Hi, our school team needs its robot for this season's competition. It's a mecanum-wheeled machine that drives in any direction, takes flat hexagonal game pieces off the floor and sets them on a sloped board. We build one a year. The pieces are 76.2 mm across the flats and 12.7 mm thick, and I'd like it to carry 0.2 kg. The board slopes at 60 degrees to the floor, and we want to place pieces at least 240 mm up. It should reach 1.4 m/s, and one student has to carry it, so keep it under 11 kg. The field is indoor foam tile, and other robots will bump into us.

The rules fix some things. It must start inside a 457 mm cube with the power off. It runs on one 12 V pack, 114 x 91 x 23 mm, with a 20 A fuse in its lead. The controller and its expansion unit are prescribed: 143 x 103 x 30 mm each, with four motor outputs each. We swap the pack between matches, so no tools for that. There must be a main switch that anyone can reach, and our webcam has to look forward. The team's theme is an army vehicle, and it should look like one.

The budget is about 2,500 euros for material and bought parts. A local sheet-metal and machining shop sponsors the work, but it won't make moulds or press dies for a single robot. The students put it together with hand tools, so nothing should need careful lining up on the bench.

**Design reasoning**

**What the match asks**

I take 9 kg as the working mass, so each wheel carries 9 x 9.81 / 4 = 22 N. The harsh case is the whole 88 N on one wheel after a bump. The arm's worst case is a stalled motor, because students will drive it into things. The cube leaves no room for a long arm in front, so the arm must fold over the body and lie there without power.

**Getting four motors between the wheels**

The simplest drive puts each motor in line with its axle. A gearmotor with encoder is 109 mm long, and two back to back need 218 mm. Between the rails there are 192 mm. So each motor lies inside its rail and turns the axle through a pair of steel mitre gears. The rail is 6063 channel, 47.6 mm square with 2.5 mm walls, and it also shields the motor from other robots. The gears are 39.3 mm over the teeth in a 42.6 mm space.

The wheels are 100 mm across. At 312 rpm free speed they give 3.14 x 0.1 x 312 / 60 = 1.63 m/s. At 1.4 m/s about 14% of the 2.3 N m stall torque is left, or some 26 N at the floor from all four wheels. With a friction of 0.8 a wheel slips at 22 x 0.8 x 0.05 = 0.88 N m at most, well below stall, so on level ground the motor can spin it.

The axle is 303 stainless with a 6.9 mm hexagon, which slips into 7 mm hexagonal bores, so no set screw carries torque. The wheel hangs 53 mm outside its outer bearing. With 88 N on it, and the roller gripping sideways with 50 N at the floor, the axle sees (88 x 53 + 50 x 50) / 34 = 211 MPa. The yield is about 240 MPa, so a hard landing on one wheel, which multiplies the load, may bend it. Before release the axle needs a stronger steel, such as hardened 17-4 PH; that is then to be tested.

**Wheels from bought rollers**

I buy the 36 rollers as spares and make the rest. Each wheel has two plates of 1.52 mm steel, laser-cut, with nine folded tabs that hold the roller bolts at 45 degrees. A turned core centres both plates on spigots and a dowel clocks each one, so the students can't assemble them out of line. Plates in two hands make the four wheels.

**Up and over, with one arm**

A vertical lift would also reach 240 mm, and it would need less holding torque. But it adds bought slides and a cord, and the robot would have to turn round for each piece. A pivoting arm picks between the front wheels and places behind with one motor.

The pivot is 164 mm above the floor at the rear, and the wrist is 265 mm from it. With the arm at 145 degrees and the wrist at 65, the hand meets the 60 degree board squarely, and the jaws' middle is 275 mm up and 253 mm behind the rear panel. The wrist lies 20 mm beyond the beam's end and below it, so that the hand can turn up past the beam.

**Torque for the arm**

I estimate 0.9 kg for the arm and 0.17 kg for the hand, both still to be weighed. Even with the arm's whole mass put at the wrist, holding it level takes (0.9 x 0.265 + 0.37 x 0.397) x 9.81 = 3.8 N m. A 50.9:1 gearmotor directly on the pivot could hold only about 1.6 N m steadily. A 12 to 37 tooth chain stage raises that to 5 N m, with 19 N m at stall, and leaves 38 rpm.

At stall the chain pulls 19 / 0.0374 = 508 N. Quarter-inch chain breaks at about 3.5 kN. An 8 mm chain with the same teeth would reach 50.7 mm from the pivot, and the rear cross member's corner is 48.8 mm away, so it doesn't fit.

The large sprocket is bolted to the arm's hub through a spacer, so the pivot shaft carries no torque. It does bend: the chain puts about 396 N on the near bearing, 69 mm from the hub, which gives 136 MPa in the 12.7 mm stainless shaft. The uprights' webs have no hole pattern from the pivot up, because the chain's pull twists the near one there. The motor clamp slides 1.5 mm either way to tension the chain.

**Wrist and fingers**

Two standard servos, rated at 0.55 N m, do the rest. With hand and payload all taken at the piece's centre, 132 mm out, the wrist needs 0.37 x 0.132 x 9.81 = 0.48 N m. One finger is driven and turns the other by gear teeth, so each gets half the torque: 0.275 / 0.077 = 3.6 N near the tip of each pad, where the piece sits. With rubber at a friction of 0.6 that holds 4.3 N against the payload's 2 N. The jaws open to 142 mm, and the piece is 88 mm over its corners. A post under the palm stops the driven finger 2 degrees inside the piece's width, where the pads are 70 mm apart, so it never takes the grip from the piece. If the servo stalls against it at 1.7 N m, the post takes 1700 / 40.6 = 42 N, which gives 13 MPa in the nylon.

Hand and fingers are printed in nylon powder, since a finger then has its gear teeth and jaw in one piece, and the hand its yoke, servo seat and finger stop, without a mould.

**Armour without press tools**

The panels are 5052 sheet, 1.21 mm thick, laser-cut and folded. The laser also engraves a diamond pattern 0.3 mm deep, so the armoured look needs no patterned stock or die. The side panel sits between the wheels with a 9 mm gap at each, on three standoffs. The front fender overhangs the deck by about 100 mm, so it is 2.66 mm thick and has a leg on the rail. A helmet-shaped dome covers the chain's top end. Badge, cartridge belt and dome are prints for the theme. Whether it all looks like an army vehicle is for the team to judge from the model.

**Power, wires and the fuse**

Five stalled motors would draw 12 / (0.15 + 1.3 / 5) = 29 A, more than the 20 A fuse. The control software therefore holds the total to 20 A for 2 s and to 15 A after that, with the arm served first. The main switch stands on the near deck and cuts both controllers.

The controllers and the pack sit on a 3 mm polycarbonate tray, which insulates them from the frame. Wheel leads leave the rails by the large holes and rise through slots in the tray. Servo leads run inside the arm beam, with one free loop near the pivot.

**Building and servicing it**

Frame first, then tray, arm stops and wheel drives. The arm motor goes in before the arm, while a straight driver still reaches its screws. The arm is built aside, lowered between the uprights and pinned by its shaft; chain, guard and the remaining panels follow. The pack comes last: it slides in from the side under the arm and is held by a strap, and its plug meets a socket on a post, open from above.

**Check against the brief**

- Start inside 457 mm, power off: met with the hand hanging down, when it is 206 + 227 = 433 mm long, from the rear wheels to the cable tie's tail. With the arm on its rest, the hand level and the fingers on their stop it is 455 long, 448 wide and 273 high. That leaves only 2 mm to spare, which tolerances may use up. Fingers that shut fully would reach further, and at 458 mm it would miss the cube. The stop on the hand therefore ends their closing just inside the piece's width, which also keeps the hanging jaws about 5 mm off the floor.
- Place at 240 mm or more on a 60 degree board: met. With the arm at 140 degrees and the wrist at 70, the piece's centre is 288 mm up and its lowest corner about 246 mm.
- Carry 0.2 kg: the steady torques suffice; grip during a fast swing is to be tested. When the piece lies on the floor, the pads reach only its upper 6.7 mm.
- 1.4 m/s: 1.63 m/s free; speed on foam is to be tested.
- Under 11 kg: estimated at 9 kg, to be weighed.
- 20 A fuse: respected only while the software limit works; to be tested.
- Pack swap without tools: strap and plug open by hand, but the cradle is 114.1 x 91.1 mm inside. That leaves the pack 0.1 mm, too little for a print, so the cradle must be widened. Reachable switch: met, on top of the near deck, 170 mm up. Forward webcam: met, its lens looks ahead 180 mm up, over the 150 mm high fender.
- Bumps: to be tested. The wheels stand proud of the side panels and take most side hits. A cartridge belt that hung freely past the fender would stand out 9.5 mm further and be struck first, so its loops lie close to the fender's skirt, 0.5 mm behind the wheels' outer faces. In front the jaws of a level hand are struck first. Between picks the control program must therefore carry the hand turned up at 70 degrees, a motion that isn't in the model yet; it draws the jaws back behind the front of the wheels.
- No moulds or dies, hand assembly: met; spigots, dowels and shoulders set the positions, though the chain still has to be tensioned.
- 2,500 euros: not costed; material and bought parts have to be priced before ordering. Spare rollers, stock channel, engraved texture and standard servos serve it.

Two weak spots stay open. There is no brake, so when power goes the arm sinks onto its rest or, from beyond the top, onto its rear buffers. And a hand that hangs straight down comes within about 5 mm of the floor with its fingers on their stop, which soft tiles may use up; the wheels' sinkage has to be measured, and the arm's rest raised by as much. The sinking arm can pinch a student who reaches for the pack, so it must be down on its rest or its rear buffers before anyone reaches in, and a label beside the main switch says so. I don't ask for a brake, because it would hold a caught hand fast when the switch is opened. A damper that slows the fall, yet lets the arm be lifted by hand, must still be added.

design.py (build123d, millimetres) builds the pieces and their assembly, and ends with product, the parts list, where each made piece names the folder of its shop programs. Its other words: bodies: what moves as one, the first standing still; joins: how the copies of a body hold; joints: a tree, each at 0 in the pose drawn; flexible: thin and springy; stops: copies that meet at the end of a range; couples: gears, screws, belts and cables; rolls: how it runs on the floor; cables: drawn only; order: each copy with the way it comes from, and how far; show: about six seconds of the product at work; along: threaded on before the wire is fixed; yearly: how many are made in a year; spec: the ratings, loads, sizes and flows of such a product; drives: what moves each axis; tools: tool points with their payload. Part 1 of 4:

FILE: design.py
"""Mecanum-wheeled competition robot with a chain-driven arm, a wrist and a gripper."""

import math
from collections import defaultdict
from functools import cache

from build123d import *


NEAR, FAR = -1, 1
SIDES = (NEAR, FAR)
ON = (Align.CENTER, Align.CENTER, Align.MIN)
UNDER = (Align.CENTER, Align.CENTER, Align.MAX)

# Screws
TRIPOD_D = 6.35  # 1/4-20 UNC, the camera thread
PITCHES = {3: 0.5, 4: 0.7, TRIPOD_D: 1.27}
M3_CLEAR, M4_CLEAR, TAPPING_PILOT, COUNTERSINK = 3.4, 4.3, 2.4, 2.24  # the last: an ISO 10642 head, in diameters
PAN_HEAD, WASHER, HUB_WASHER = (2.4, 5.5), (4.3, 9, 0.8), (4.3, 12, 1.6)
FACE_SQUARE = 16  # four M4 on a 16 square: the goBILDA motor face and hub pattern
LEAD_IN = 0.3

# Channel
CHANNEL = 47.625
WALL = 2.5
HALF = CHANNEL / 2
INSIDE = HALF - WALL
CELL, GRID, BIG_HOLE = 24, 8, 14
SLOT_START = 11.3
BEARING_SEAT_D = 13.99  # N7 for a bearing of 14
ACCESS_D = 8  # passes an M4 button head on its driver

# Frame
AXLE_Z, WHEEL_X, RAIL_Y, RAIL_LENGTH = 50, 156, 120, 360
RAIL_TOP, RAIL_IN, RAIL_OUT = AXLE_Z + HALF, RAIL_Y - HALF, RAIL_Y + HALF
REAR_CROSS_X, REAR_CROSS_Z = -100, RAIL_TOP + HALF
FRONT_CROSS_X = 20
BLOCK_WIDTH, BLOCK_THICK, BLOCK_BORE, BLOCK_SCREW_Y = 42.3, 14, 20, 88
TOWER_X, TOWER_TOP = REAR_CROSS_X - CHANNEL, 202
PLATE = 2.66
FOOT_WIDTH, FOOT_REAR, FOOT_FRONT, FOOT_HEIGHT, FOOT_SCREW_Z, FOOT_BOLT_X = 42, -23, 20.8, 26, 92, -164
EDGE_TAP = 9

# Wheel
WHEEL_D, WHEEL_WIDTH, WHEEL_Y = 100, 50, 195
ROLLERS, ROLLER_D, ROLLER_END_D, ROLLER_LENGTH, ROLLER_ANGLE = 9, 19, 13, 46.5, 45
ROLLER_CIRCLE = (WHEEL_D - ROLLER_D) / 2
ROLLER_CORE_D, ROLLER_BORE, ROLLER_SPACER_D, ROLLER_SPACER_BORE, RACE_PROUD = 11, 5, 4.6, 3.1, 0.5
WHEEL_SHEET, WHEEL_OPENING, WHEEL_BOLT_R = 1.52, 32, 22.6
TAB_FACE = ROLLER_LENGTH / 2 + RACE_PROUD
TAB_ROOT, TAB_RIM, TAB_TIP_R = 34, 44.5, 4.5
VANE_CORNER, VANE_SLOT, VANE_SLOT_END = (42.3, 1), 2.8, 8.5
CORE_HALF = WHEEL_WIDTH / 2 - WHEEL_SHEET
CORE_D, CORE_WAIST_D, CORE_CUP_D, CORE_FLANGE, CORE_WEB, SPIGOT_D, SPIGOT, OUTER_SPIGOT = 54, 38, 30, 8, 6, 31.7, 1.7, 1.2
DOWEL_D, DOWEL_LENGTH, DOWEL_SEAT_D, DOWEL_CLEAR, DOWEL_ANGLE = 5, 8, 4.98, 5.2, 135  # it enters only one of the plate's eight holes
HUB_D, HUB_LENGTH, PILOT_D, PILOT = 32, 12, 13.95, 3
WHEEL_TURNS = {(-1, NEAR): (6, 270), (1, NEAR): (9, 180), (-1, FAR): (6, 0), (1, FAR): (-9, 90)}

# Wheel drive
SHAFT_D, SHAFT_PLAY, HEX_FLATS, HEX_PLAY, COLLAR = 8, 0.02, 7, 0.03, 1  # 8 mm REX: a 7 hexagon with its corners rounded to 8
BEARING_WIDTH, BEARING_FLANGE_D, BEARING_FLANGE, RACE_D = 5, 15.6, 1, 10.2  # flanged bearing 8 x 14 x 5
BEARING_OUT = HALF + BEARING_FLANGE
HUB_FACE = WHEEL_Y - RAIL_Y - CORE_HALF - SPIGOT
AXLE_D, AXLE_FLATS, AXLE_LENGTH = 7.938, 6.9, 76  # six flats on 5/16 inch bar, a slip fit in the REX bores
MITRE_MODULE, MITRE_TEETH, MITRE_FACE, MITRE_HUB_D, MITRE_NOSE, MITRE_SCREW = 1.25, 30, 7, 14, 8, 11.3  # the kit gear that fits inside the channel
MITRE_BACK = BEARING_OUT - BEARING_WIDTH
MOUNT_X, MOUNT_THICK, MOUNT_FRONT, MOUNT_RECESS, MOUNT_CBORE_D, MOUNT_CBORE, MOUNT_RELIEF = 132, 12, 4, 2, 7.5, 5.2, (12.7, 1)
MOTOR_FACE_X = MOUNT_X + MOUNT_FRONT - MOUNT_THICK + MOUNT_RECESS
GEARBOX_D, GEARBOX_SEAT_D, MOTOR_D, MOTOR_CAN, MOTOR_CAP, MOTOR_SHAFT = 36, 36.05, 37, 57, 17, 23.5
WHEEL_GEARBOX, ARM_GEARBOX = 35, 43
CAP_CHORD, CAP_NOTCH, CAP_SOCKET = 10, 10, (-13.5, 5)
VENT_BACK, VENT_WIDTH, VENT_DEPTH, VENT_START, VENT_ARC = 29, 3, 1.5, -64, 57

# Arm drive
PIVOT_Z = 164
CHAIN_PITCH, CHAIN_BUSH, CHAIN_LINKS, SMALL_TEETH, LARGE_TEETH, CHAIN_CENTRES = 6.35, 3.3, 46, 12, 37, 63.2  # ANSI 25
ARM_MOTOR_Z = PIVOT_Z + CHAIN_CENTRES
SPROCKET_HUB_D, SPROCKET_HUB, SPROCKET_NECK, SPROCKET_SCREW = 17, 6, 4, 3.2
SPROCKET_FLATS = 7.05  # 8 mm REX; the shaft is bought, so the bore gives the clearance
CLAMP_R, CLAMP_THICK, CLAMP_DROP, CLAMP_EAR, CLAMP_EAR_WIDTH, EAR_DROP, CLAMP_SLIT, PINCH_X = 25, 7.94, 53.5, 37, 20, 6, 2, -32
BARREL_D, BARREL_FLOOR, BARREL_HOLE, SLIT_END = 41, 4, 11.5, 16  # under the dome
TENSION = 1.5  # the motor slides so far up or down to set the chain
CLAMP_BOLT_Z, CLAMP_SLOT, CLAMP_PLATE, LUG_R, LUG_ANGLES = (180, 196), (5.6 + 2 * TENSION, 5.6), (26, 4.76), 5, (60, 120)
PIVOT_D, PIVOT_BORE, PIVOT_STEP, DIMPLE = 12.7, 12.73, 1.5, (4.1, 2)
PIVOT_HUB_D, PIVOT_SQUARE = 34, 18
PIVOT_SPIGOT_D, PIVOT_SPIGOT, SPROCKET_SPACER, SPACER_CLEAR, SPACER_SOCKET, SPACER_SPIGOT = 15, 4.5, 27, 13, (15.05, 2.2), 2.4
PIVOT_SHOULDER = RAIL_IN + WALL + BEARING_FLANGE - BEARING_WIDTH
PIVOT_END = PIVOT_SHOULDER + BEARING_WIDTH - 0.1
STOP_Y, STOP_Z, BUFFER_D, BUFFER_HEIGHT, BUFFER_STUD = GRID, REAR_CROSS_Z + GRID, 15, 15, 10  # the tail drum meets the buffers at 154 degrees
REST_WIDTH, REST_LIP, REST_FOOT, REST_PAD_AT, REST_PAD_Y, PAD_THICK = 58, 19, 34, 12, 22.5, 3
DOME_R, DOME_WALL, DOME_SKIRT, DOME_BRIM, DOME_Y, DOME_Z = 34, 2, 16, 1, -67, 238.5
GUARD_R, GUARD_TOP_R, GUARD_WALL, GUARD_PLAY, GUARD_Y, GUARD_SILL = 45.5, 19.5, 2, 1.5, (-62.5, -47), -42  # from the pivot
GUARD_REAR_TIP, GUARD_FRONT_TIP = 13, 15  # the rims end blunt where the sill runs out of them
GUARD_LUG, GUARD_LUG_Z, GUARD_EAR, GUARD_ARM, GUARD_BOLT_Z = 8, 26, 3, 7, (-24, -8)

# Arm, from the pivot
BEAM_START, BEAM_LENGTH, BEAM_RISE = 12, 232, 38
BEAM_END = BEAM_START + BEAM_LENGTH
ARM_FACE = HALF + PLATE
CHAIN_Y = -(ARM_FACE + SPROCKET_SPACER + PLATE / 2)
ARM_MOTOR_Y = CHAIN_Y - PLATE / 2 - SPROCKET_HUB - SPROCKET_NECK - COLLAR  # shoulders alone set the chain line
BARREL_LENGTH = RAIL_IN + WALL + ARM_MOTOR_Y + BARREL_FLOOR
GUSSET_BOLTS = [(x, BEAM_RISE + z) for x in (20, 52) for z in (-2 * GRID, 2 * GRID)]
GUSSET_R, GUSSET_TAIL_R, GUSSET_EDGE, PIVOT_CLEAR = 18, 15, 6, 15.2  # between the uprights
DRUM_AT, DRUM_D, DRUM_BARREL_D, DRUM_RIM = (-20, 58), 36, 32, 4
WRIST_X, WRIST_Z = 264, -26  # beyond the beam's end, so that the hand can turn up past it
CHEEK_BOLT_X, CHEEK_EDGE, CHEEK_R, SERVO_LEAN = (220, 236), 6, 21, 135
CHEEK_BOLTS = [(x - WRIST_X, BEAM_RISE - WRIST_Z + z) for x in CHEEK_BOLT_X for z in (-2 * GRID, 2 * GRID)]
COVER_START, COVER_HALF, COVER_LIP, COVER_BOLTS = 126, 30, 8, (140, 212)
COVER_LENGTH = BEAM_END - COVER_START
# At 0 the arm lies on its rest, and the jaws clear the floor at every angle of wrist and gripper, by 5 where they hang straight down.
ARM_RANGE, WRIST_RANGE, GRIP_RANGE = (0, 150), (-100, 70), (-2, 30)

# Standard servo, about its output; hand, from the wrist
SERVO_LENGTH, SERVO_WIDTH, SERVO_MIDDLE, SERVO_BELOW, SERVO_ABOVE, SERVO_FLANGE, SERVO_PLAY = 40, 20, 10, 28, 10, 2.5, 0.6
SERVO_HOLES = [(SERVO_MIDDLE + x, y) for x in (-24, 24) for y in (-5, 5)]
HORN_D, HORN_FACE, HORN_THICK, HORN_BOLT_R = 20, 16, 4.5, 7
PALM_START, PALM_END, PALM_TOP, PALM_THICK, YOKE_R, YOKE_THICK, YOKE_END = 28, 94, 2, 5, 11, 4, 44
FINGER_X, FINGER_MODULE, FINGER_TEETH, FINGER_THICK = 52, 1.5, 24, 12
FINGER_Y = FINGER_MODULE * FINGER_TEETH / 2
FINGER_TOP = PALM_TOP + SERVO_FLANGE - HORN_FACE
GAME_PIECE, BACKDROP, SCORING_ARM = 76.2, 60, 145  # across the hexagon's flats; slope of the board that it is laid on; arm angle there
JAW_START, JAW_END, JAW_THICK, JAW_PAD, PAD_SIZE, PAD_SQUEEZE = 48, 80, 6, 4, (16, 26), 0.5
JAW_FACE = GAME_PIECE / 2 - PAD_SQUEEZE + JAW_PAD - FINGER_Y  # the pads lie flat on the game piece at 0, and are 70 apart at the stop
JAW_REACH = math.hypot(JAW_END, JAW_FACE)
BUSH_D, BUSH_BORE, BUSH_HEAD_D, BUSH_HEAD, BUSH_FLOAT, YOKE_FLOAT = 7.9, 8.2, 12, 2.5, 0.3, 0.9
BUSH_LENGTH = FINGER_THICK + 2 * BUSH_FLOAT
FINGER_STOP_AT, FINGER_STOP_D, FINGER_STOP = (91, -31), 8, 17  # a post under the palm, which ends the driven finger's closing

# Panels
SKIN = 1.21
PANEL_Y, DECK_Z, PANEL_HALF, PANEL_BOTTOM, DECK_IN = 216, 151, 97, 26, 146
FENDER_Z = DECK_Z - SKIN
STANDOFF_D, STANDOFF_TAP = 7.938, 10
STANDOFFS = [(-76, 34), (68, 34), (-4, 66)]
LAP = 12
WALL_SCREW_Y, TOWER_WALL_SCREWS, INNER_WALL_SCREWS = 154, (-180, -150), (-70, 52)
TONGUE_START, TONGUE_WIDTH, TONGUE_Y = 46, 16, (WALL_SCREW_Y, 200)  # the front fender under the deck
LAP_SCREWS = {-1: [(-91, 200), (-91, 168)], 1: [*((91, y) for y in TONGUE_Y), (INNER_WALL_SCREWS[1], TONGUE_Y[1])]}
END_X, END_OUT, END_STEP_Y, END_BOTTOM, END_PEAK = -203, 212, 148, 97, 185
END_TAB, END_SCREW, END_WINDOWS = 14, (-194, 185), [(121, 151), (121, 140)]
FLANK_BOTTOM, FLANK_FRONT, FLANK_STEP, FLANK_BOLT_Z = 116, -158, (-169, 158), (132, 148)
FLANK_TOP = {NEAR: (190, 207), FAR: (210, 210)}
REAR_SKIRT = [(-199, 126), (-PANEL_HALF + LAP, 136)]
FRONT_FENDER_Y, DROOP_X, DROOP, DROOP_LENGTH, FRONT_SKIRT, SKIRT_START = 208, 104, 10.5, 96, 15, 6
LEG_X, LEG_Y, LEG_TOE, LEG_BOLT_X = (150, 180), 139, 104, 172  # the front fender's leg on the rail
WALL_TOP, WALL_SEAM, WALL_END, WALL_FOOT = 172, -137, 60, 16
EDGE_CLIP_X, EDGE_CLIP_SIZE, EDGE_CLIP_EYE, EDGE_CLIP_RISE = -87, (12, 7, 0.5), 3.6, 2.4
DIAMOND, GROOVE, GROOVE_DEPTH, GROOVE_MARGIN = (6, 8), 0.3, 0.3, 1

# On the near deck
BOX_AT, BOX_SIZE, BOX_WALL, BOX_SCREW_X, SWITCH_X = (38, -177), (52, 26, 13.6), 2, 21, 4
SWITCH_BODY, SWITCH_CUTOUT, SWITCH_DEPTH, SWITCH_TAB, SWITCH_WINDOW = (19, 12.7), (19.2, 13), 11, 6, (16, 12)
STAND_AT, STAND_POST, SHELF_LENGTH, SHELF_Z, SHELF_THICK, STAND_SCREWS = (86, -176), (20, 24), 62, 165, 7, [(-5, -6), (-5, 6)]
CAMERA_X, CAMERA_SIZE, CAMERA_SCREW_X = 132, (48, 24, 15), 124
BELT_X, BELT_WIDTH, BELT_BAND, BELT_TAB, BELT_SCREWS = 115, 10, 7, (6, 11), (93, 100)
CARTRIDGES = [(-199, 173), (-207, 162), (-214, 147), (-214, 127), (-214, 109)]  # between the fender's skirt and the wheels' outer faces
CASE_D, CASE_LENGTH, CASE_BORE, CASE_BASE = 7.938, 20, 6, 4
BADGE_AT, BADGE_D, BADGE_TEETH, BADGE_CROWN_D, BADGE_HEIGHT = (-48, -189), 44, 28, 24, 11
LABEL_AT, LABEL_SIZE = (16, -202), (60, 18, 0.3)

# Electrics
TRAY_THICK, TRAY_REAR, TRAY_FRONT, TRAY_HALF = 3, -75, 100, 190
TRAY_BAYS = [(43, 66), (82, 92)]  # start and half width: for the arm's rest, and for the open jaws
TRAY_TOP = RAIL_TOP + TRAY_THICK
TRAY_BOLTS = [(x, side * (RAIL_Y - 2 * GRID)) for x in (-68, 92) for side in SIDES]
LEAD_SLOT_AT, LEAD_SLOT = (20, 178), (56, 14)
CONTROLLER_AT, CONTROLLER_SIZE, CONTROLLER_LEDGE, CONTROLLER_HOLES = (12, 115.5), (143, 103, 29.5), 16, (128, 88)
SOCKET_DEPTH, SOCKET_ROW, SOCKET_END, PLUG_HEIGHT, CONTROLLER_CROWN = 7, -42, 63.5, 12, (113, 63)
PLUGS = {"Power plug": (5.2, 10.2), "Motor plug": (7, 8.6), "Signal plug": (4.5, 9.8), "Link plug": (4.5, 7.8), "Servo plug": (2.6, 7.8), "USB plug": (4.6, 12)}
SOCKETS = {  # kind, x, y, turn: along the inner edge and on the ends, all of them inboard of the decks
    "supply": ("Power plug", -50, SOCKET_ROW, 0), "supply out": ("Power plug", -40, SOCKET_ROW, 0), "rs485": ("Link plug", 56, SOCKET_ROW, 0),
    **{f"motor {k}": ("Motor plug", -26 + 21 * k, SOCKET_ROW, 0) for k in range(4)},
    **{f"encoder {k}": ("Signal plug", -16 + 21 * k, SOCKET_ROW, 0) for k in range(4)},
    **{f"servo {k}": ("Servo plug", SOCKET_END, -28 + 4 * k, 90) for k in range(6)}, "usb": ("USB plug", SOCKET_END, 4, 0),
    **{f"digital {k}": ("Signal plug", -SOCKET_END, -26 + 7 * k, 90) for k in range(4)}, "i2c": ("Signal plug", -SOCKET_END, 8, 90)}
LAMP_D, LAMP_HEIGHT, LAMPS = 5, 1.5, [(CONTROLLER_SIZE[0] / 2, 9, 12), (CONTROLLER_CROWN[0] / 2, 19, 20)]
BATTERY_X, BATTERY_SIZE = -5, (90.5, 113.5, 23)
CRADLE_WALL, CRADLE_FLOOR, CRADLE_HEIGHT, CRADLE_PLAY = 2.4, 3, 13, 0.3
CRADLE_BOLTS = [(x, y) for x in (-40, -12) for y in (-45, 45)]
STRAP_X, STRAP_WIDTH, STRAP_THICK, STRAP_SLOT = -26, 16, 1.2, (22, 4)
STRAP_Y = (BATTERY_SIZE[1] + STRAP_THICK) / 2
POST_AT, POST_WIDTH, POST_SOCKET_Z, SOCKET_WALL, SOCKET_PLAY = (-57, -42), 12, 123, 1, 0.3  # holds the battery's socket up in the open
BATTERY_PLUG, FUSE_AT, FUSE_SIZE, XT30_PITCH, SWITCH_PITCH = 20, (-42, 22), (12, 30, 10), 5, 7
SENSOR_SIZE, SENSOR_HOLES, MAGNET, MAGNET_RISE = (12, 26, 6), 18, (12, 3), 10.5
GROMMET_D, GROMMET_BORE, GROMMET_LIP = 17, 10, 1.5
CLIP_BASE, CLIP_ROOM = (14, 16, 1.5), (12, 9)
CLIP_RISE = CLIP_BASE[2] + CLIP_ROOM[1] / 2
CROSS_CLIP_Y, CROSS_CLIP_Z, TROUGH_CLIP_Y, GUARD_CLIP, TOWER_CLIP, REST_CLIP = 48, 113, -36, (-84, 152), (-116, 194), (-16, 150)
BEAM_CLIPS, COUPLING_X, COUPLING_PITCH = (48, 120, 192), 146, 12


def polar(r, angle):
    return Vector(r * math.cos(math.radians(angle)), r * math.sin(math.radians(angle)))


def square(across, along=None):
    return [(x * across / 2, y * (along or across) / 2) for x in (-1, 1) for y in (-1, 1)]


def tap_drill_depth(d, depth):
    return depth + 3.5 * PITCHES[d]


def tapped(d, depth):
    """A blind tapped hole at the current locations."""
    Hole(d / 2, depth)
    Hole((d - PITCHES[d]) / 2, tap_drill_depth(d, depth))


def hexagon(across):
    """A flat faces +x."""
    with BuildSketch() as shape:
        RegularPolygon(across / 2, 6, major_radius=False, rotation=30)
    return shape.sketch


def hex_shaft(start, end, flats, corners):
    with BuildPart() as part:
        with BuildSketch(Plane.XY.offset(start)):
            add(hexagon(flats))
            Circle(corners / 2, mode=Mode.INTERSECT)
        extrude(amount=end - start)
    return part.part


def hex_bore(flats=HEX_FLATS):
    extrude(hexagon(flats), amount=CHANNEL, both=True, mode=Mode.SUBTRACT)


def lead_in(mouth, d):
    """Chamfers a bore of this diameter, where it opens in the plane."""
    with Locations(mouth):
        Cone(0, d / 2 + LEAD_IN, d / 2 + LEAD_IN, align=UNDER, mode=Mode.SUBTRACT)


def facing(z, way):
    return Plane((0, 0, z), z_dir=(0, 0, way))


def turned(*profile):
    """The half section through these (radius, z) corners."""
    with BuildSketch(Plane.XZ) as section:
        with BuildLine():
            Polyline(*profile, close=True)
        make_face()
    return section.sketch


def outline(plane, *corners):
    with BuildSketch(plane) as shape:
        with BuildLine():
            Polyline(*corners, close=True)
        make_face()
    return shape.sketch


def folded(plane, t, *path):
    """The section of a sheet that lies to the left of path, with an inside radius of its thickness."""
    path = [Vector(p) for p in path]
    normals = [(b - a).normalized().rotate(Axis.Z, 90) for a, b in zip(path, path[1:])]
    corners = list(zip(normals, normals[1:]))
    shifts = [normals[0], *((a + b) / (1 + a.dot(b)) for a, b in corners), normals[-1]]
    back = [p + s * t for p, s in zip(path, shifts)]
    left = [a.cross(b).Z > 0 for a, b in corners]
    with BuildSketch(plane) as section:
        with BuildLine():
            FilletPolyline(*path, radius=[2 * t if turn else t for turn in left])
            FilletPolyline(*back, radius=[t if turn else 2 * t for turn in left])
            Line(path[0], back[0])
            Line(path[-1], back[-1])
        make_face()
    return section.sketch


def wrapped(plane, *rounds):
    """The outline drawn tight round circles (x, y, radius), given anticlockwise."""
    centres, radii = [Vector(c[:2]) for c in rounds], [c[2] for c in rounds]
    normals = []
    for k in range(len(rounds)):
        run = centres[k] - centres[k - 1]
        normals.append(run.normalized().rotate(Axis.Z, -math.degrees(math.acos((radii[k - 1] - radii[k]) / run.length))))
    with BuildSketch(plane) as shape:
        with BuildLine():
            for k, (centre, r) in enumerate(zip(centres, radii)):
                before, after = normals[k], normals[(k + 1) % len(rounds)]
                Line(centres[k - 1] + before * radii[k - 1], centre + before * r)
                TangentArc(centre + before * r, centre + after * r, tangent=before.rotate(Axis.Z, 90))
        make_face()
    return shape.sketch


def groove_lines(corners, way):
    """One family of the diamond texture's lines, cut to a field."""
    corners = [Vector(c) for c in corners]
    run = Vector(way * DIAMOND[0], DIAMOND[1]).normalized()
    normal, step = run.rotate(Axis.Z, 90), DIAMOND[0] * run.Y
    levels = [c.dot(normal) for c in corners]
    lines = []
    for k in range(math.ceil(min(levels) / step), math.floor(max(levels) / step) + 1):
        ends = sorted((corners[i - 1] + (corners[i] - corners[i - 1]) * ((k * step - levels[i - 1]) / (levels[i] - levels[i - 1]))
                       for i in range(len(corners)) if (levels[i - 1] < k * step) != (levels[i] < k * step)), key=run.dot)
        lines += [(a, b) for a, b in zip(ends[::2], ends[1::2]) if (b - a).length > DIAMOND[0] / 2]
    return lines


def texture(plane, corners):
    """Cuts the diamond texture into the face that lies in this plane."""
    for way in (1, -1):
        with BuildSketch(plane) as grooves:
            for a, b in groove_lines(corners, way):
                with Locations((a + b) / 2):
                    Rectangle((b - a).length, GROOVE, rotation=math.degrees(math.atan2(b.Y - a.Y, b.X - a.X)))
        extrude(grooves.sketch, amount=GROOVE_DEPTH, dir=-plane.z_dir, mode=Mode.SUBTRACT)


def field(x0, x1, z0, z1):
    return [(x0 + GROOVE_MARGIN, z0 + GROOVE_MARGIN), (x1 - GROOVE_MARGIN, z0 + GROOVE_MARGIN),
            (x1 - GROOVE_MARGIN, z1 - GROOVE_MARGIN), (x0 + GROOVE_MARGIN, z1 - GROOVE_MARGIN)]


# ---------------------------------------------------------------- channels
def pattern(start, end, first):
    """The channel's holes (along, across, diameter), with a large one at first and at every cell from there."""
    cells = [first + CELL * k for k in range(-RAIL_LENGTH // CELL, RAIL_LENGTH // CELL)]
    small = [(CELL // 2, 0), *square(2 * GRID), *((x, y) for x in (-GRID, 0, GRID) for y in (-2 * GRID, 2 * GRID))]
    return ([(c, 0, BIG_HOLE) for c in cells if start + CELL / 2 <= c <= end - CELL / 2]
            + [(c + x, y, M4_CLEAR) for c in cells for x, y in small if start + GRID / 2 < c + x < end - GRID / 2])


def evenly(start, end, first):
    holes = pattern(start, end, first)
    return dict(start=start, end=end, flange=holes, web=holes, flange_slots=[], web_slots=[], seats=[], seat_face=HALF, access={})


RAIL = evenly(-RAIL_LENGTH / 2, RAIL_LENGTH / 2, CELL // 2)
RAIL.update(web=[(x, y, M4_CLEAR if abs(x) == MOUNT_X else d) for x, y, d in RAIL["web"]], seats=[-WHEEL_X, WHEEL_X])


def rail(side):
    """Each screw head inside the rail faces an access hole in the other flange."""
    block = [(FRONT_CROSS_X + x, z) for x, z in square(4 * GRID)]
    return {**RAIL, "access": {-side: block, side: [(x, AXLE_Z - z) for x, z in STANDOFFS]}}


REAR_CROSS, FRONT_CROSS = evenly(-RAIL_OUT, RAIL_OUT, 0), evenly(-RAIL_IN, RAIL_IN, 0)
BEAM = evenly(BEAM_START, BEAM_END, BEAM_START)
UPRIGHT_GRID = pattern(FOOT_SCREW_Z - PIVOT_Z, TOWER_TOP - PIVOT_Z, 0)
TIE_Y = INSIDE - CLAMP_THICK / 2
UPRIGHT = dict(
    start=RAIL_TOP - PIVOT_Z, end=TOWER_TOP - PIVOT_Z, seats=[0], seat_face=INSIDE, access={},
    flange=[h for h in UPRIGHT_GRID if h[0] % CELL or not h[1]] + [(FOOT_SCREW_Z - PIVOT_Z, 0, M4_CLEAR)],
    web=[(x, y, d) for x, y, d in UPRIGHT_GRID if -2 * CELL < x < 0]  # plain from the pivot up, where it carries the motor clamp
    + [(REAR_CROSS_Z - PIVOT_Z + x, y, M4_CLEAR) for x, y in square(2 * GRID)],
    flange_slots=[((x, way * SLOT_START), (x, way * 2 * GRID)) for x, y, d in UPRIGHT_GRID if d == BIG_HOLE for way in SIDES],
    web_slots=[((z - PIVOT_Z - TENSION, way * TIE_Y), (z - PIVOT_Z + TENSION, way * TIE_Y)) for z in CLAMP_BOLT_Z for way in SIDES])


def channel(start, end, flange, web, flange_slots, web_slots, seats, seat_face, access):
    """Along x, the web underneath. A slot is given by the centres of its ends; bearings enter their seats at seat_face."""
    flange = [(x, y, BEARING_SEAT_D if d == BIG_HOLE and x in seats else d) for x, y, d in flange]
    with BuildPart() as part:
        with BuildSketch(Plane.YZ.offset(start)):
            Rectangle(CHANNEL, CHANNEL)
            with Locations((0, WALL)):
                Rectangle(2 * INSIDE, CHANNEL, mode=Mode.SUBTRACT)
        extrude(amount=end - start)
        for way, spots in access.items():
            with Locations(*[Plane((x, way * HALF, z), z_dir=(0, way, 0)) for x, z in spots]):
                Hole(ACCESS_D / 2, WALL)
        for x in seats:
            for way in SIDES:
                lead_in(Plane((x, way * seat_face, 0), z_dir=(0, way if seat_face == HALF else -way, 0)), BEARING_SEAT_D)
        for plane, holes, slots, depth in ((Plane.XZ.offset(HALF), flange, flange_slots, CHANNEL), (Plane.XY.offset(-INSIDE), web, web_slots, WALL)):
            with BuildSketch(plane):
                for d in sorted({h[2] for h in holes}):
                    with Locations(*[h[:2] for h in holes if h[2] == d]):
                        Circle(d / 2)
                for a, b in slots:
                    SlotCenterPoint((Vector(a) + Vector(b)) / 2, b, M4_CLEAR)
            extrude(amount=-depth, mode=Mode.SUBTRACT)
    return part.part


def make_rail_near():
    return channel(**rail(NEAR))


def make_rail_far():
    return channel(**rail(FAR))


def make_rear_cross():
    return channel(**REAR_CROSS)


def make_front_cross():
    return channel(**FRONT_CROSS)


def make_upright():
    return channel(**UPRIGHT)


def make_arm_beam():
    return channel(**BEAM)


def block_outline():
    with BuildSketch() as shape:
        with Locations((0, INSIDE - BLOCK_WIDTH / 2)):
            RectangleRounded(BLOCK_WIDTH, BLOCK_WIDTH, 1)
    return shape.sketch


BLOCK_EDGE_HOLES = [((way * BLOCK_WIDTH / 2, y, RAIL_IN - BLOCK_SCREW_Y), (way, 0, 0)) for way in SIDES for y in (-GRID, GRID)]
MOUNT_EDGE_HOLES = [((0, INSIDE, MOUNT_THICK - MOUNT_FRONT), (0, 1, 0)),
                    *(((way * BLOCK_WIDTH / 2, y, MOUNT_THICK - MOUNT_FRONT), (way, 0, 0)) for way in SIDES for y in (-2 * GRID, 2 * GRID))]


def make_end_block():
    with BuildPart() as part:
        extrude(block_outline(), amount=BLOCK_THICK)
        Hole(BLOCK_BORE / 2)
        with Locations(*square(4 * GRID)):
            Hole(4 / 2)
        with Locations(*[Plane(at, z_dir=out) for at, out in BLOCK_EDGE_HOLES]):
            tapped(4, EDGE_TAP)
    return part.part


def make_motor_mount():
    """The gearbox is piloted in the recess; the groove clears the tips of the axle's gear."""
    with BuildPart() as part:
        extrude(block_outline(), amount=MOUNT_THICK)
        Hole(BIG_HOLE / 2)
        with Locations(facing(0, -1)):
            Hole(GEARBOX_SEAT_D / 2, MOUNT_RECESS)
        chamfer(part.faces().sort_by(Axis.Z)[0].inner_wires().edges(), LEAD_IN)
        with Locations((0, 0, MOUNT_THICK)):
            Box(CHANNEL, *MOUNT_RELIEF, align=UNDER, mode=Mode.SUBTRACT)
        with Locations(*[(x, y, MOUNT_THICK) for x, y in square(FACE_SQUARE)]):
            CounterBoreHole(M4_CLEAR / 2, MOUNT_CBORE_D / 2, MOUNT_CBORE)
        with Locations(*[Plane(at, z_dir=out) for at, out in MOUNT_EDGE_HOLES]):
            tapped(4, EDGE_TAP)
    return part.part


def make_upright_foot():
    half = FOOT_WIDTH / 2
    with BuildPart() as part:
        extrude(folded(Plane.YZ.offset(FOOT_REAR), PLATE, (-half, FOOT_HEIGHT), (-half, 0), (half, 0), (half, FOOT_HEIGHT)),
                amount=FOOT_FRONT - FOOT_REAR, dir=(1, 0, 0))
        with Locations((-MOUNT_X - TOWER_X, 0), *[(FOOT_BOLT_X - TOWER_X, way * GRID) for way in SIDES]):
            Hole(4.5 / 2)
        with Locations(Plane((0, 0, FOOT_SCREW_Z - RAIL_TOP), z_dir=(0, 1, 0))):
            Hole(4.5 / 2)
    return part.part


def rod(d, length):
    """Tapped M4 at both ends."""
    with BuildPart() as part:
        Cylinder(d / 2, length, align=ON)
        chamfer(part.edges().filter_by(GeomType.CIRCLE), LEAD_IN)
        with Locations(Plane.XY.offset(length), Plane((0, 0, 0), z_dir=(0, 0, -1))):
            tapped(4, STANDOFF_TAP)
    return part.part


STANDOFF_LENGTH, STOP_ROD_LENGTH = PANEL_Y - SKIN - RAIL_OUT, 2 * INSIDE


def make_standoff():
    return rod(STANDOFF_D, STANDOFF_LENGTH)


def make_stop_rod():
    """It takes a buffer's stud, and shares the blow between both flanges of the cross member."""
    return rod(STANDOFF_D, STOP_ROD_LENGTH)


# ---------------------------------------------------------------- wheel
def wheel_plate(hand):
    """Nine vanes, each with a tab folded square to its roller; the outer face lies on z = 0."""
    t, lean = WHEEL_SHEET, math.radians(ROLLER_ANGLE)
    fold_z = CORE_HALF - t
    fold_y = (TAB_FACE - t - fold_z * math.cos(lean)) / math.sin(lean)
    reach = fold_z * math.sin(lean) - fold_y * math.cos(lean)
    tab_plane = Location((0, fold_y, -2 * t), (-ROLLER_ANGLE, 0, 0)) * Plane.XY.offset(t).location
    with BuildPart() as part:
        with BuildSketch():
            with BuildLine():
                for k in range(ROLLERS):
                    at = lambda x, y, step=k: Vector(x, y).rotate(Axis.Z, 360 / ROLLERS * step)
                    relief = [at(TAB_ROOT, VANE_SLOT_END), at(TAB_ROOT - VANE_SLOT / 2, VANE_SLOT_END - VANE_SLOT / 2), at(TAB_ROOT - VANE_SLOT, VANE_SLOT_END)]
                    Polyline(at(*VANE_CORNER), at(TAB_RIM, fold_y), at(TAB_ROOT, fold_y), relief[0])
                    ThreePointArc(*relief)
                    Line(relief[-1], at(*VANE_CORNER, k + 1))
            make_face()
            Circle(WHEEL_OPENING / 2, mode=Mode.SUBTRACT)
            with PolarLocations(WHEEL_BOLT_R, 8):
                Circle(M4_CLEAR / 2, mode=Mode.SUBTRACT)
        extrude(amount=-t)
        with BuildPart(mode=Mode.PRIVATE) as tab:
            revolve(outline(Plane.XZ.offset(-fold_y), (TAB_ROOT, -t), (TAB_RIM, -t), (TAB_RIM, 0), (TAB_ROOT, 0)),
                    Axis((0, fold_y, -2 * t), (-1, 0, 0)), ROLLER_ANGLE)
            with BuildSketch(tab_plane):
                with BuildLine():
                    Polyline((ROLLER_CIRCLE - TAB_TIP_R, reach), (TAB_ROOT, 0), (TAB_RIM, 0), (ROLLER_CIRCLE + TAB_TIP_R, reach))
                    CenterArc((ROLLER_CIRCLE, reach), TAB_TIP_R, 0, 180)
                make_face()
                with Locations((ROLLER_CIRCLE, reach)):
                    Circle(3.2 / 2, mode=Mode.SUBTRACT)
            extrude(amount=t)
        with PolarLocations(0, ROLLERS):
            add(tab.part)
        if hand < 0:
            mirror(about=Plane.XZ, mode=Mode.REPLACE)
        with Locations(polar(WHEEL_BOLT_R, DOWEL_ANGLE)):
            Hole(DOWEL_CLEAR / 2, t)
    return part.part


def make_wheel_plate_right():
    return wheel_plate(1)


def make_wheel_plate_left():
    return wheel_plate(-1)


CORE_FOOT, CORE_FLOOR, CORE_TOP = -CORE_HALF - SPIGOT, -CORE_HALF - SPIGOT + CORE_WEB, CORE_HALF + OUTER_SPIGOT


def make_wheel_core():
    """Each plate is centred by a spigot, and clocked by a dowel."""
    neck, spigot = CORE_HALF - CORE_FLANGE, SPIGOT_D / 2
    with BuildPart() as part:
        revolve(turned((BIG_HOLE / 2, CORE_FOOT), (spigot - LEAD_IN, CORE_FOOT), (spigot, CORE_FOOT + LEAD_IN), (spigot, -CORE_HALF),
                       (CORE_D / 2, -CORE_HALF), (CORE_D / 2, -neck), (CORE_WAIST_D / 2, -neck), (CORE_WAIST_D / 2, neck), (CORE_D / 2, neck),
                       (CORE_D / 2, CORE_HALF), (spigot, CORE_HALF), (spigot, CORE_TOP - LEAD_IN), (spigot - LEAD_IN, CORE_TOP),
                       (CORE_CUP_D / 2, CORE_TOP), (CORE_CUP_D / 2, CORE_FLOOR), (BIG_HOLE / 2, CORE_FLOOR)), Axis.Z)
        lead_in(facing(CORE_FOOT, -1), BIG_HOLE)
        with PolarLocations(WHEEL_BOLT_R, 4):
            Hole(4 / 2)
        with Locations(*[Plane(polar(WHEEL_BOLT_R, way * DOWEL_ANGLE) + (0, 0, way * CORE_HALF), z_dir=(0, 0, way)) for way in SIDES]):
            CounterSinkHole(DOWEL_SEAT_D / 2, DOWEL_SEAT_D / 2 + LEAD_IN, CORE_FLANGE, 90)
        with Locations(*square(FACE_SQUARE)):
            Hole(M4_CLEAR / 2, -CORE_FOOT)
    return part.part


def set_screw_hole(d, z, radius):
    with Locations(Plane((radius, 0, z), z_dir=(1, 0, 0))):
        Hole(d / 2, radius)


def make_wheel_hub():
    with BuildPart() as part:
        Cylinder(HUB_D / 2, HUB_LENGTH, align=UNDER)
        Cylinder(PILOT_D / 2, PILOT, align=ON)
        chamfer([e for end in (0, -1) for e in part.edges().group_by(Axis.Z)[end]], LEAD_IN)
        hex_bore()
        lead_in(facing(-HUB_LENGTH, -1), SHAFT_D)
        with Locations(*square(FACE_SQUARE)):
            Hole(4 / 2)
    return part.part


# The axle's end screws clamp bearing, gear spacer, gear, bearing, axle spacer and hub; the pinion's spacer sets the depth of mesh.
AXLE_SPACER_LENGTH, GEAR_SPACER_LENGTH, SPACER_BORE = HUB_FACE - HUB_LENGTH - BEARING_OUT, MITRE_BACK + MITRE_NOSE, 8.2
PINION_SPACER_LENGTH = WHEEL_X - MITRE_BACK - MOTOR_FACE_X - COLLAR


def make_axle_spacer():
    return ring(SPACER_BORE, RACE_D, AXLE_SPACER_LENGTH)


def make_gear_spacer():
    return ring(SPACER_BORE, RACE_D, GEAR_SPACER_LENGTH)


def make_pinion_spacer():
    return ring(SPACER_BORE, RACE_D, PINION_SPACER_LENGTH)


def make_axle():
    with BuildPart() as part:
        add(hex_shaft(0, AXLE_LENGTH, AXLE_FLATS, AXLE_D))
        r, end = SHAFT_D / 2, HEX_FLATS / 2 - LEAD_IN
        revolve(turned((0, 0), (end, 0), (r, r - end), (r, AXLE_LENGTH - r + end), (end, AXLE_LENGTH), (0, AXLE_LENGTH)), Axis.Z, mode=Mode.INTERSECT)
        with Locations(facing(AXLE_LENGTH, 1), facing(0, -1)):
            tapped(4, STANDOFF_TAP)
    return part.part


# ---------------------------------------------------------------- arm
def pitch_radius(teeth):
    return CHAIN_PITCH / 2 / math.sin(math.pi / teeth)


SEAT_R, SEAT_ANGLE = 1.7, 60


def sprocket_outline(teeth):
    """ANSI 25 teeth, a seat on +x."""
    r, tip = pitch_radius(teeth), CHAIN_PITCH * (0.5 + 1 / math.tan(math.pi / teeth)) / 2
    edge = Vector(r, 0) + polar(SEAT_R, 180 - SEAT_ANGLE)
    land = polar(tip, 180 / teeth - math.degrees(0.45 / tip))
    with BuildSketch() as shape:
        with BuildLine():
            for k in range(teeth):
                at = lambda p, way, step=k: Vector(p.X, way * p.Y).rotate(Axis.Z, 360 / teeth * step)
                seat = ThreePointArc(at(edge, -1), at(Vector(r - SEAT_R, 0), 1), at(edge, 1))
                TangentArc(at(edge, 1), at(land, 1), tangent=seat % 1)
                TangentArc(at(edge, -1), at(land, -1), tangent=-(seat % 0))
                Line(at(land, 1), at(land, -1, k + 1))
        make_face()
    return shape.sketch


def make_motor_sprocket():
    """The hexagon drives it, and its neck stands on the shaft's collar; the set screw only keeps it there."""
    with BuildPart() as part:
        extrude(sprocket_outline(SMALL_TEETH), amount=PLATE, dir=(0, 0, 1))
        Cylinder(SPROCKET_HUB_D / 2, SPROCKET_HUB, align=UNDER)
        Cylinder(RACE_D / 2, SPROCKET_HUB + SPROCKET_NECK, align=UNDER)
        hex_bore(SPROCKET_FLATS)
        lead_in(facing(-SPROCKET_HUB - SPROCKET_NECK, -1), SHAFT_D)
        set_screw_hole(3, -SPROCKET_SCREW, SPROCKET_HUB_D / 2)
    return part.part


def make_arm_sprocket():
    with BuildPart() as part:
        extrude(sprocket_outline(LARGE_TEETH), amount=PLATE, dir=(0, 0, 1))
        Hole(PIVOT_CLEAR / 2)
        with Locations(*square(PIVOT_SQUARE)):
            Hole(M4_CLEAR / 2)
        with PolarLocations(24, 6):
            Hole(12 / 2)
    return part.part


PINCH_SEAT = (PINCH_X, CLAMP_EAR_WIDTH / 2 - EAR_DROP, CLAMP_THICK / 2)
CLAMP_TIES = [(INSIDE, z - ARM_MOTOR_Z, CLAMP_THICK / 2) for z in CLAMP_BOLT_Z]


def clamp_outline():
    with BuildSketch() as shape:
        Circle(CLAMP_R)
        Rectangle(2 * INSIDE, CLAMP_DROP, align=(Align.CENTER, Align.MAX))
        with Locations((0, -EAR_DROP)):
            Rectangle(CLAMP_EAR, CLAMP_EAR_WIDTH, align=(Align.MAX, Align.CENTER))
        with Locations(*[polar(CLAMP_R, a) for a in LUG_ANGLES]):
            Circle(LUG_R)
        fillet([v for v in shape.vertices() if abs(v.Y) > 1 and v.X > 1 - CLAMP_EAR], 3.5)
        fillet(shape.vertices().group_by(Axis.X)[0], 1)
    return shape.sketch


def clamp_slots():
    """The lower pair is open downward."""
    with BuildSketch() as slots:
        for z, opening in zip(CLAMP_BOLT_Z, (GRID, 0)):
            with Locations(*[(way * GRID, z - ARM_MOTOR_Z - opening / 2) for way in SIDES]):
                SlotOverall(CLAMP_SLOT[0] + opening, CLAMP_SLOT[1], rotation=90)
    return slots.sketch


def make_motor_clamp():
    """Its foot is screwed to the upright's flange and web. The gearbox is screwed to the barrel's floor, beside the chain, and pinched at the mouth."""
    with BuildPart() as part:
        extrude(clamp_outline(), amount=CLAMP_THICK)
        Cylinder(BARREL_D / 2, BARREL_LENGTH, align=UNDER)
        extrude(clamp_slots(), amount=CLAMP_THICK, mode=Mode.SUBTRACT)
        with Locations((0, 0, CLAMP_THICK)):
            CounterSinkHole(GEARBOX_SEAT_D / 2, GEARBOX_SEAT_D / 2 + LEAD_IN, CLAMP_THICK + BARREL_LENGTH - BARREL_FLOOR, 90)
        Hole(BARREL_HOLE / 2)
        with Locations(facing(-BARREL_LENGTH, -1)):
            with Locations(*square(FACE_SQUARE)):
                CounterSinkHole(M4_CLEAR / 2, COUNTERSINK * 4 / 2, BARREL_FLOOR, 90)
        with Locations((-SLIT_END, -EAR_DROP)):
            Box(CLAMP_EAR, CLAMP_SLIT, 3 * BARREL_LENGTH, align=(Align.MAX, Align.CENTER, Align.CENTER), mode=Mode.SUBTRACT)
        with Locations(*[polar(CLAMP_R, a) for a in LUG_ANGLES]):
            Hole(M3_CLEAR / 2)
        with Locations(Plane(PINCH_SEAT, z_dir=(0, 1, 0))):
            CounterBoreHole(4 / 2, M4_CLEAR / 2, CLAMP_EAR_WIDTH / 2, depth=CLAMP_EAR_WIDTH)
        with Locations(*[Plane(at, z_dir=(1, 0, 0)) for at in CLAMP_TIES]):
            Hole(4 / 2, INSIDE - GRID)
    return part.part


def clamp_plate_blank():
    width, thick = CLAMP_PLATE
    with BuildPart() as part:
        with BuildSketch():
            RectangleRounded(width, width, 3)
        extrude(amount=thick)
    return part.part


def make_clamp_plate():
    """The nut for the clamp's four screws."""
    with BuildPart() as part:
        add(clamp_plate_blank())
        with Locations(*square(2 * GRID)):
            Hole(4 / 2)
    return part.part


def make_pivot_shaft():
    """The hub's set screw enters the dimple, and so sets the arm's place along the shaft."""
    body, d = PIVOT_SHOULDER - PIVOT_STEP, SHAFT_D - SHAFT_PLAY
    half = [(PIVOT_D / 2, body - 0.5), (PIVOT_D / 2 - 0.5, body), (RACE_D / 2, body), (RACE_D / 2, PIVOT_SHOULDER), (d / 2, PIVOT_SHOULDER),
            (d / 2, PIVOT_END - LEAD_IN), (d / 2 - LEAD_IN, PIVOT_END), (0, PIVOT_END)]
    with BuildPart() as part:
        revolve(turned(*[(r, -z) for r, z in reversed(half)], *half), Axis.Z)
        with Locations(*[facing(way * PIVOT_END, way) for way in SIDES]):
            tapped(4, EDGE_TAP)
        with Locations(Plane((PIVOT_D / 2, 0, 0), z_dir=(1, 0, 0))):
            Hole(DIMPLE[0] / 2, DIMPLE[1])
    return part.part


def make_pivot_hub():
    """One bore between the gussets, with a spigot through each."""
    spigot, end = PIVOT_SPIGOT_D / 2, HALF + PIVOT_SPIGOT
    half = [(PIVOT_HUB_D / 2, HALF - LEAD_IN), (PIVOT_HUB_D / 2 - LEAD_IN, HALF), (spigot, HALF), (spigot, end - LEAD_IN), (spigot - LEAD_IN, end),
            (PIVOT_BORE / 2 + LEAD_IN, end), (PIVOT_BORE / 2, end - LEAD_IN)]
    with BuildPart() as part:
        revolve(turned(*[(r, -z) for r, z in reversed(half)], *half), Axis.Z)
        with Locations(*[facing(way * HALF, way) for way in SIDES]):
            with Locations(*square(PIVOT_SQUARE)):
                tapped(4, EDGE_TAP)
        set_screw_hole(4, 0, PIVOT_HUB_D / 2)
    return part.part


def make_sprocket_spacer():
    """It is centred on the hub's spigot, and centres the sprocket on its own."""
    spigot, end = PIVOT_SPIGOT_D / 2, SPROCKET_SPACER + SPACER_SPIGOT
    socket, depth = SPACER_SOCKET[0] / 2, SPACER_SOCKET[1]
    with BuildPart() as part:
        revolve(turned((socket + LEAD_IN, 0), (PIVOT_HUB_D / 2, 0), (PIVOT_HUB_D / 2, SPROCKET_SPACER), (spigot, SPROCKET_SPACER), (spigot, end - LEAD_IN), (spigot - LEAD_IN, end),
                       (SPACER_CLEAR / 2, end), (SPACER_CLEAR / 2, depth), (socket, depth), (socket, LEAD_IN)), Axis.Z)
        with Locations(*square(PIVOT_SQUARE)):
            Hole(M4_CLEAR / 2)
    return part.part


def make_gusset():
    with BuildPart() as part:
        extrude(wrapped(Plane.XY, (0, 0, GUSSET_R), (*GUSSET_BOLTS[2], GUSSET_EDGE), (*GUSSET_BOLTS[3], GUSSET_EDGE), (*DRUM_AT, GUSSET_TAIL_R)),
                amount=PLATE, dir=(0, 0, 1))
        Hole(PIVOT_CLEAR / 2)
        with Locations(*square(PIVOT_SQUARE), *GUSSET_BOLTS, DRUM_AT):
            Hole(M4_CLEAR / 2)
    return part.part


def make_tail_drum():
    half = [(DRUM_BARREL_D / 2, HALF - DRUM_RIM), (DRUM_D / 2, HALF - DRUM_RIM), (DRUM_D / 2, HALF), (4.5 / 2, HALF)]
    with BuildPart() as part:
        revolve(turned(*[(r, -z) for r, z in reversed(half)], *half), Axis.Z)
    return part.part


def servo_window():
    with BuildSketch() as window:
        with Locations((SERVO_MIDDLE, 0)):
            Rectangle(SERVO_LENGTH + SERVO_PLAY, SERVO_WIDTH + SERVO_PLAY)
        with Locations(*SERVO_HOLES):
            Circle(M3_CLEAR / 2)
    return window.sketch


def cheek(with_servo):
    """About the wrist: bolted to the beam, and cranked forward and down from its end."""
    rear, front = CHEEK_BOLT_X[0] - CHEEK_EDGE - WRIST_X, BEAM_END - WRIST_X
    bottom, top = (BEAM_RISE - WRIST_Z + way * HALF for way in SIDES)
    with BuildPart() as part:
        with BuildSketch() as shape:
            with BuildLine():
                Polyline((front, bottom), (front, top), (rear, top), (rear, bottom))
                tangents = [polar(CHEEK_R, math.degrees(math.atan2(bottom, x) + way * math.acos(CHEEK_R / math.hypot(x, bottom)))) for x, way in ((rear, 1), (front, -1))]
                Line((rear, bottom), tangents[0])
                ThreePointArc(tangents[0], (0, -CHEEK_R), tangents[1])
                Line(tangents[1], (front, bottom))
            make_face()
            fillet([v for v in shape.vertices() if v.Y > CHEEK_R], 3)
            with Locations(*CHEEK_BOLTS):
                Circle(M4_CLEAR / 2, mode=Mode.SUBTRACT)
            if with_servo:
                add(servo_window(), rotation=SERVO_LEAN, mode=Mode.SUBTRACT)
            else:
                Circle(M4_CLEAR / 2, mode=Mode.SUBTRACT)
                with Locations(polar(CELL, SERVO_LEAN)):
                    Circle(BIG_HOLE / 2, mode=Mode.SUBTRACT)
        extrude(amount=PLATE, dir=(0, 0, 1))
    return part.part


def make_servo_cheek():
    return cheek(True)


def make_bush_cheek():
    return cheek(False)


def make_arm_cover():
    with BuildPart() as part:
        extrude(folded(Plane.YZ, SKIN, (COVER_HALF, SKIN - COVER_LIP), (COVER_HALF, SKIN), (-COVER_HALF, SKIN), (-COVER_HALF, SKIN - COVER_LIP)),
                amount=COVER_LENGTH, dir=(1, 0, 0))
        with Locations(*[(x - COVER_START, way * GRID) for x, way in zip(COVER_BOLTS, SIDES)]):
            Hole(4.5 / 2)
    return part.part


REST_X, REST_Z = FRONT_CROSS_X + HALF, PIVOT_Z + BEAM_RISE - HALF - PAD_THICK
REST_BOLTS = [(y, AXLE_Z + z - REST_Z) for y, z in square(4 * GRID, 2 * GRID)]


def make_arm_rest():
    """It stands on the front cross member, and carries the beam near its end."""
    with BuildPart() as part:
        extrude(folded(Plane.XZ, PLATE, (REST_LIP, 0), (0, 0), (0, REST_FOOT - REST_Z)), amount=REST_WIDTH / 2, both=True)
        with Locations(*[Plane((0, y, z), z_dir=(1, 0, 0)) for y, z in REST_BOLTS]):
            Hole(4.5 / 2, 2 * PLATE)
        with Locations(*[(REST_PAD_AT, way * SENSOR_HOLES / 2) for way in SIDES]):
            Hole(M3_CLEAR / 2, 2 * PLATE)
    return part.part


DOME_SEAT = -(RAIL_IN + WALL) - DOME_Y
DOME_LUGS = [(polar(CLAMP_R, a).X, polar(CLAMP_R, a).Y + ARM_MOTOR_Z - DOME_Z) for a in LUG_ANGLES]

def make_dome():
    """A helmet over the motor's shaft and the top of the chain guard."""
    inner = DOME_R - DOME_WALL
    with BuildPart() as part:
        with BuildSketch(Plane.XZ):
            with BuildLine():
                CenterArc((0, 0), DOME_R, 0, 90)
                CenterArc((0, 0), inner, 0, 90)
                Line((0, inner), (0, DOME_R))
                Polyline((inner, 0), (inner, -DOME_SKIRT), (DOME_R + DOME_BRIM, -DOME_SKIRT), (DOME_R + DOME_BRIM, 2 - DOME_SKIRT), (DOME_R, 5 - DOME_SKIRT), (DOME_R, 0))
            make_face()
        revolve(axis=Axis.Z)
        seat = Plane.XZ.offset(-DOME_SEAT)
        with BuildSketch(seat):
            with Locations(*DOME_LUGS):
                Circle(LUG_R - 1)
        extrude(amount=-11)
        split(bisect_by=seat, keep=Keep.BOTTOM)
        with BuildSketch(seat):
            with Locations((0, ARM_MOTOR_Z - DOME_Z - DOME_R / 2)):
                SlotCenterToCenter(DOME_R, BARREL_D + 1.5, rotation=90)
        extrude(amount=DOME_SEAT, mode=Mode.SUBTRACT)
        with Locations(seat):
            with Locations(*DOME_LUGS):
                Hole(TAPPING_PILOT / 2, 9.5)
    return part.part


GUARD_LUGS = [(GUARD_Y[0] - GUARD_LUG / 2, way * GUARD_LUG_Z) for way in SIDES]
GUARD_BOLT_Y = 2 * GRID - RAIL_Y


def guard_half(front):
    """The chain's case, about the pivot. The rear half keeps the floor, so that the front half clears the cross member."""
    out, inner = GUARD_Y
    with BuildPart() as part:
        for wall, mode in ((0, Mode.ADD), (GUARD_WALL, Mode.SUBTRACT)):
            extrude(wrapped(Plane.XZ.offset(-out - wall), (0, 0, GUARD_R - wall), (0, CHAIN_CENTRES, GUARD_TOP_R - wall)),
                    amount=inner - out - 2 * wall, dir=(0, 1, 0), mode=mode)
        for y, way, z, d in ((out, -1, 0, PIVOT_D), (out, -1, CHAIN_CENTRES, SPROCKET_HUB_D + 2 * TENSION),
                             (inner, 1, 0, PIVOT_HUB_D), (inner, 1, CHAIN_CENTRES, SHAFT_D + 2 * TENSION)):
            with Locations(Plane((0, y, z), z_dir=(0, way, 0))):
                Hole(d / 2 + GUARD_PLAY, GUARD_WALL)
        with Locations((0, 0, GUARD_SILL if front else GUARD_SILL - 0.5)):
            Box(*[3 * GUARD_R] * 3, align=(Align.MIN, Align.CENTER, Align.MIN), mode=Mode.INTERSECT if front else Mode.SUBTRACT)
        with Locations((GUARD_FRONT_TIP if front else GUARD_REAR_TIP, (out + inner) / 2, GUARD_SILL)):
            if front:
                Box(GUARD_FRONT_TIP, inner - out - 2 * GUARD_WALL, 2 * GUARD_WALL, align=(Align.MAX, Align.CENTER, Align.CENTER), mode=Mode.SUBTRACT)
            else:
                Box(*[GUARD_R] * 3, align=(Align.MIN, Align.CENTER, Align.MAX), mode=Mode.SUBTRACT)
        with BuildSketch(Plane.YZ):
            with Locations(*[(y + GUARD_WALL / 2, z) for y, z in GUARD_LUGS]):
                RectangleRounded(GUARD_LUG + GUARD_WALL, GUARD_LUG, 1.5)
            with Locations(*GUARD_LUGS):
                Circle((TAPPING_PILOT if front else M3_CLEAR) / 2, mode=Mode.SUBTRACT)
        extrude(amount=3 * GUARD_EAR if front else -GUARD_EAR)
        if front:
            with BuildSketch(Plane.YZ.offset(HALF)):
                with Locations((out + GUARD_WALL, sum(GUARD_BOLT_Z) / 2)):
                    RectangleRounded(out + GUARD_WALL - GUARD_BOLT_Y + 5.5, 2 * GRID + 11, 1.5, align=(Align.MAX, Align.CENTER))
                with Locations(*[(GUARD_BOLT_Y, z) for z in GUARD_BOLT_Z]):
                    Circle(4.5 / 2, mode=Mode.SUBTRACT)
            extrude(amount=GUARD_ARM)
    return part.part


def make_guard_front():
    return guard_half(True)


def make_guard_rear():
    return guard_half(False)


# ---------------------------------------------------------------- hand
YOKE_NEAR, YOKE_FAR = -(ARM_FACE + HORN_FACE), ARM_FACE + YOKE_FLOAT
YOKE_BEARING = BUSH_LENGTH - 2 * YOKE_FLOAT
HORN_BOLTS = [polar(HORN_BOLT_R, 45 + 90 * k) for k in range(4)]


def finger_arm(side):
    """From the finger's pivot to its jaw."""
    return wrapped(Plane.XY, (0, side * 6, 9), (JAW_START, side * (JAW_FACE + JAW_THICK / 2), JAW_THICK / 2))


def make_hand():
    near, far, bottom = YOKE_NEAR - YOKE_THICK, YOKE_FAR + YOKE_BEARING, PALM_TOP - PALM_THICK
    with BuildPart() as part:
        with BuildSketch(Plane.XY.offset(bottom)) as palm:
            Polygon((PALM_START, near), (YOKE_END + 6, near), (PALM_END, -FINGER_Y - 15), (PALM_END, -FINGER_Y + 15), (FINGER_X + 8, far), (PALM_START, far), align=None)
            fillet([v for v in palm.vertices() if v.X > YOKE_END], 5)
        extrude(amount=PALM_THICK)
        for y, thick in ((near, YOKE_THICK), (YOKE_FAR, YOKE_BEARING)):
            extrude(wrapped(Plane.XZ.offset(-y), (0, 0, YOKE_R), (YOKE_END - 5, 0, 5)), amount=thick, dir=(0, 1, 0))
        with Locations((FINGER_X, FINGER_Y, bottom)):
            Cylinder(7, bottom - FINGER_TOP - BUSH_FLOAT, align=UNDER)
            Hole(4.5 / 2)
        extrude(Pos(FINGER_X, -FINGER_Y, bottom) * servo_window(), amount=PALM_THICK, dir=(0, 0, 1), mode=Mode.SUBTRACT)
        with Locations((*FINGER_STOP_AT, PALM_TOP)):
            Cylinder(FINGER_STOP_D / 2, PALM_THICK + FINGER_STOP, align=UNDER)
        closed = Pos(FINGER_X, -FINGER_Y, bottom) * Rot(0, 0, -GRIP_RANGE[0]) * finger_arm(NEAR)  # gives the stop a flat for the finger
        extrude(closed, amount=2 * FINGER_STOP, dir=(0, 0, -1), mode=Mode.SUBTRACT)
        with Locations(Plane.XZ.offset(-near)):
            with Locations(*HORN_BOLTS):
                Hole(M3_CLEAR / 2, YOKE_THICK)
        with Locations(Plane.XZ.offset(-YOKE_FAR)):
            Hole(BUSH_BORE / 2, YOKE_BEARING)
    return part.part


def flank_angle(r, pitch_r, teeth, backlash):
    """Half the angle that a 20 degree involute tooth takes at this radius."""
    involute = lambda a: math.tan(a) - a
    pressure = math.radians(20)
    return math.degrees(math.pi / 2 / teeth - backlash / 4 / pitch_r + involute(pressure) - involute(math.acos(min(pitch_r * math.cos(pressure) / r, 1))))


def finger(side):
    r, m = FINGER_Y, FINGER_MODULE
    radii = [r * math.cos(math.radians(20)), r + m / 8, r + m]
    half = [flank_angle(x, r, FINGER_TEETH, 0.35) for x in radii]
    with BuildPart() as part:
        with BuildSketch():
            with BuildLine():
                for k in range(FINGER_TEETH):
                    middle = (k + (side == FAR) / 2) * 360 / FINGER_TEETH
                    rise, fall = ([polar(x, middle + way * a) for x, a in zip(radii, half)] for way in (-1, 1))
                    ThreePointArc(*rise)
                    Line(rise[-1], fall[-1])
                    ThreePointArc(*fall)
                    after = middle + 360 / FINGER_TEETH - half[0]
                    Polyline(fall[0], polar(r - 1.25 * m, middle + half[0]), polar(r - 1.25 * m, after), polar(radii[0], after))
            make_face()
        extrude(amount=FINGER_THICK, dir=(0, 0, -1))
        knee = (JAW_START, side * (JAW_FACE + JAW_THICK / 2))
        extrude(finger_arm(side), amount=FINGER_THICK, dir=(0, 0, -1))
        heel, (low, high) = JAW_END - PAD_SIZE[0], (way * PAD_SIZE[1] / 2 - FINGER_TOP for way in SIDES)
        jaw = outline(Plane.XZ.offset(-knee[1]), (JAW_START, -FINGER_THICK), (heel - 6, -FINGER_THICK), (heel + 6, low), (JAW_END, low), (JAW_END, high), (heel, high), (JAW_START, 0))
        extrude(jaw, amount=JAW_THICK / 2, both=True)
        Cylinder(JAW_REACH, JAW_END, mode=Mode.INTERSECT)
        if side == NEAR:
            with Locations(*HORN_BOLTS):
                Hole(M3_CLEAR / 2)
        else:
            Hole(BUSH_BORE / 2)
    return part.part


def make_driven_finger():
    return finger(NEAR)


def make_idler_finger():
    return finger(FAR)


def make_jaw_pad():
    with BuildPart() as part:
        with BuildSketch():
            RectangleRounded(*PAD_SIZE, 1)
        extrude(amount=JAW_PAD)
    return part.part
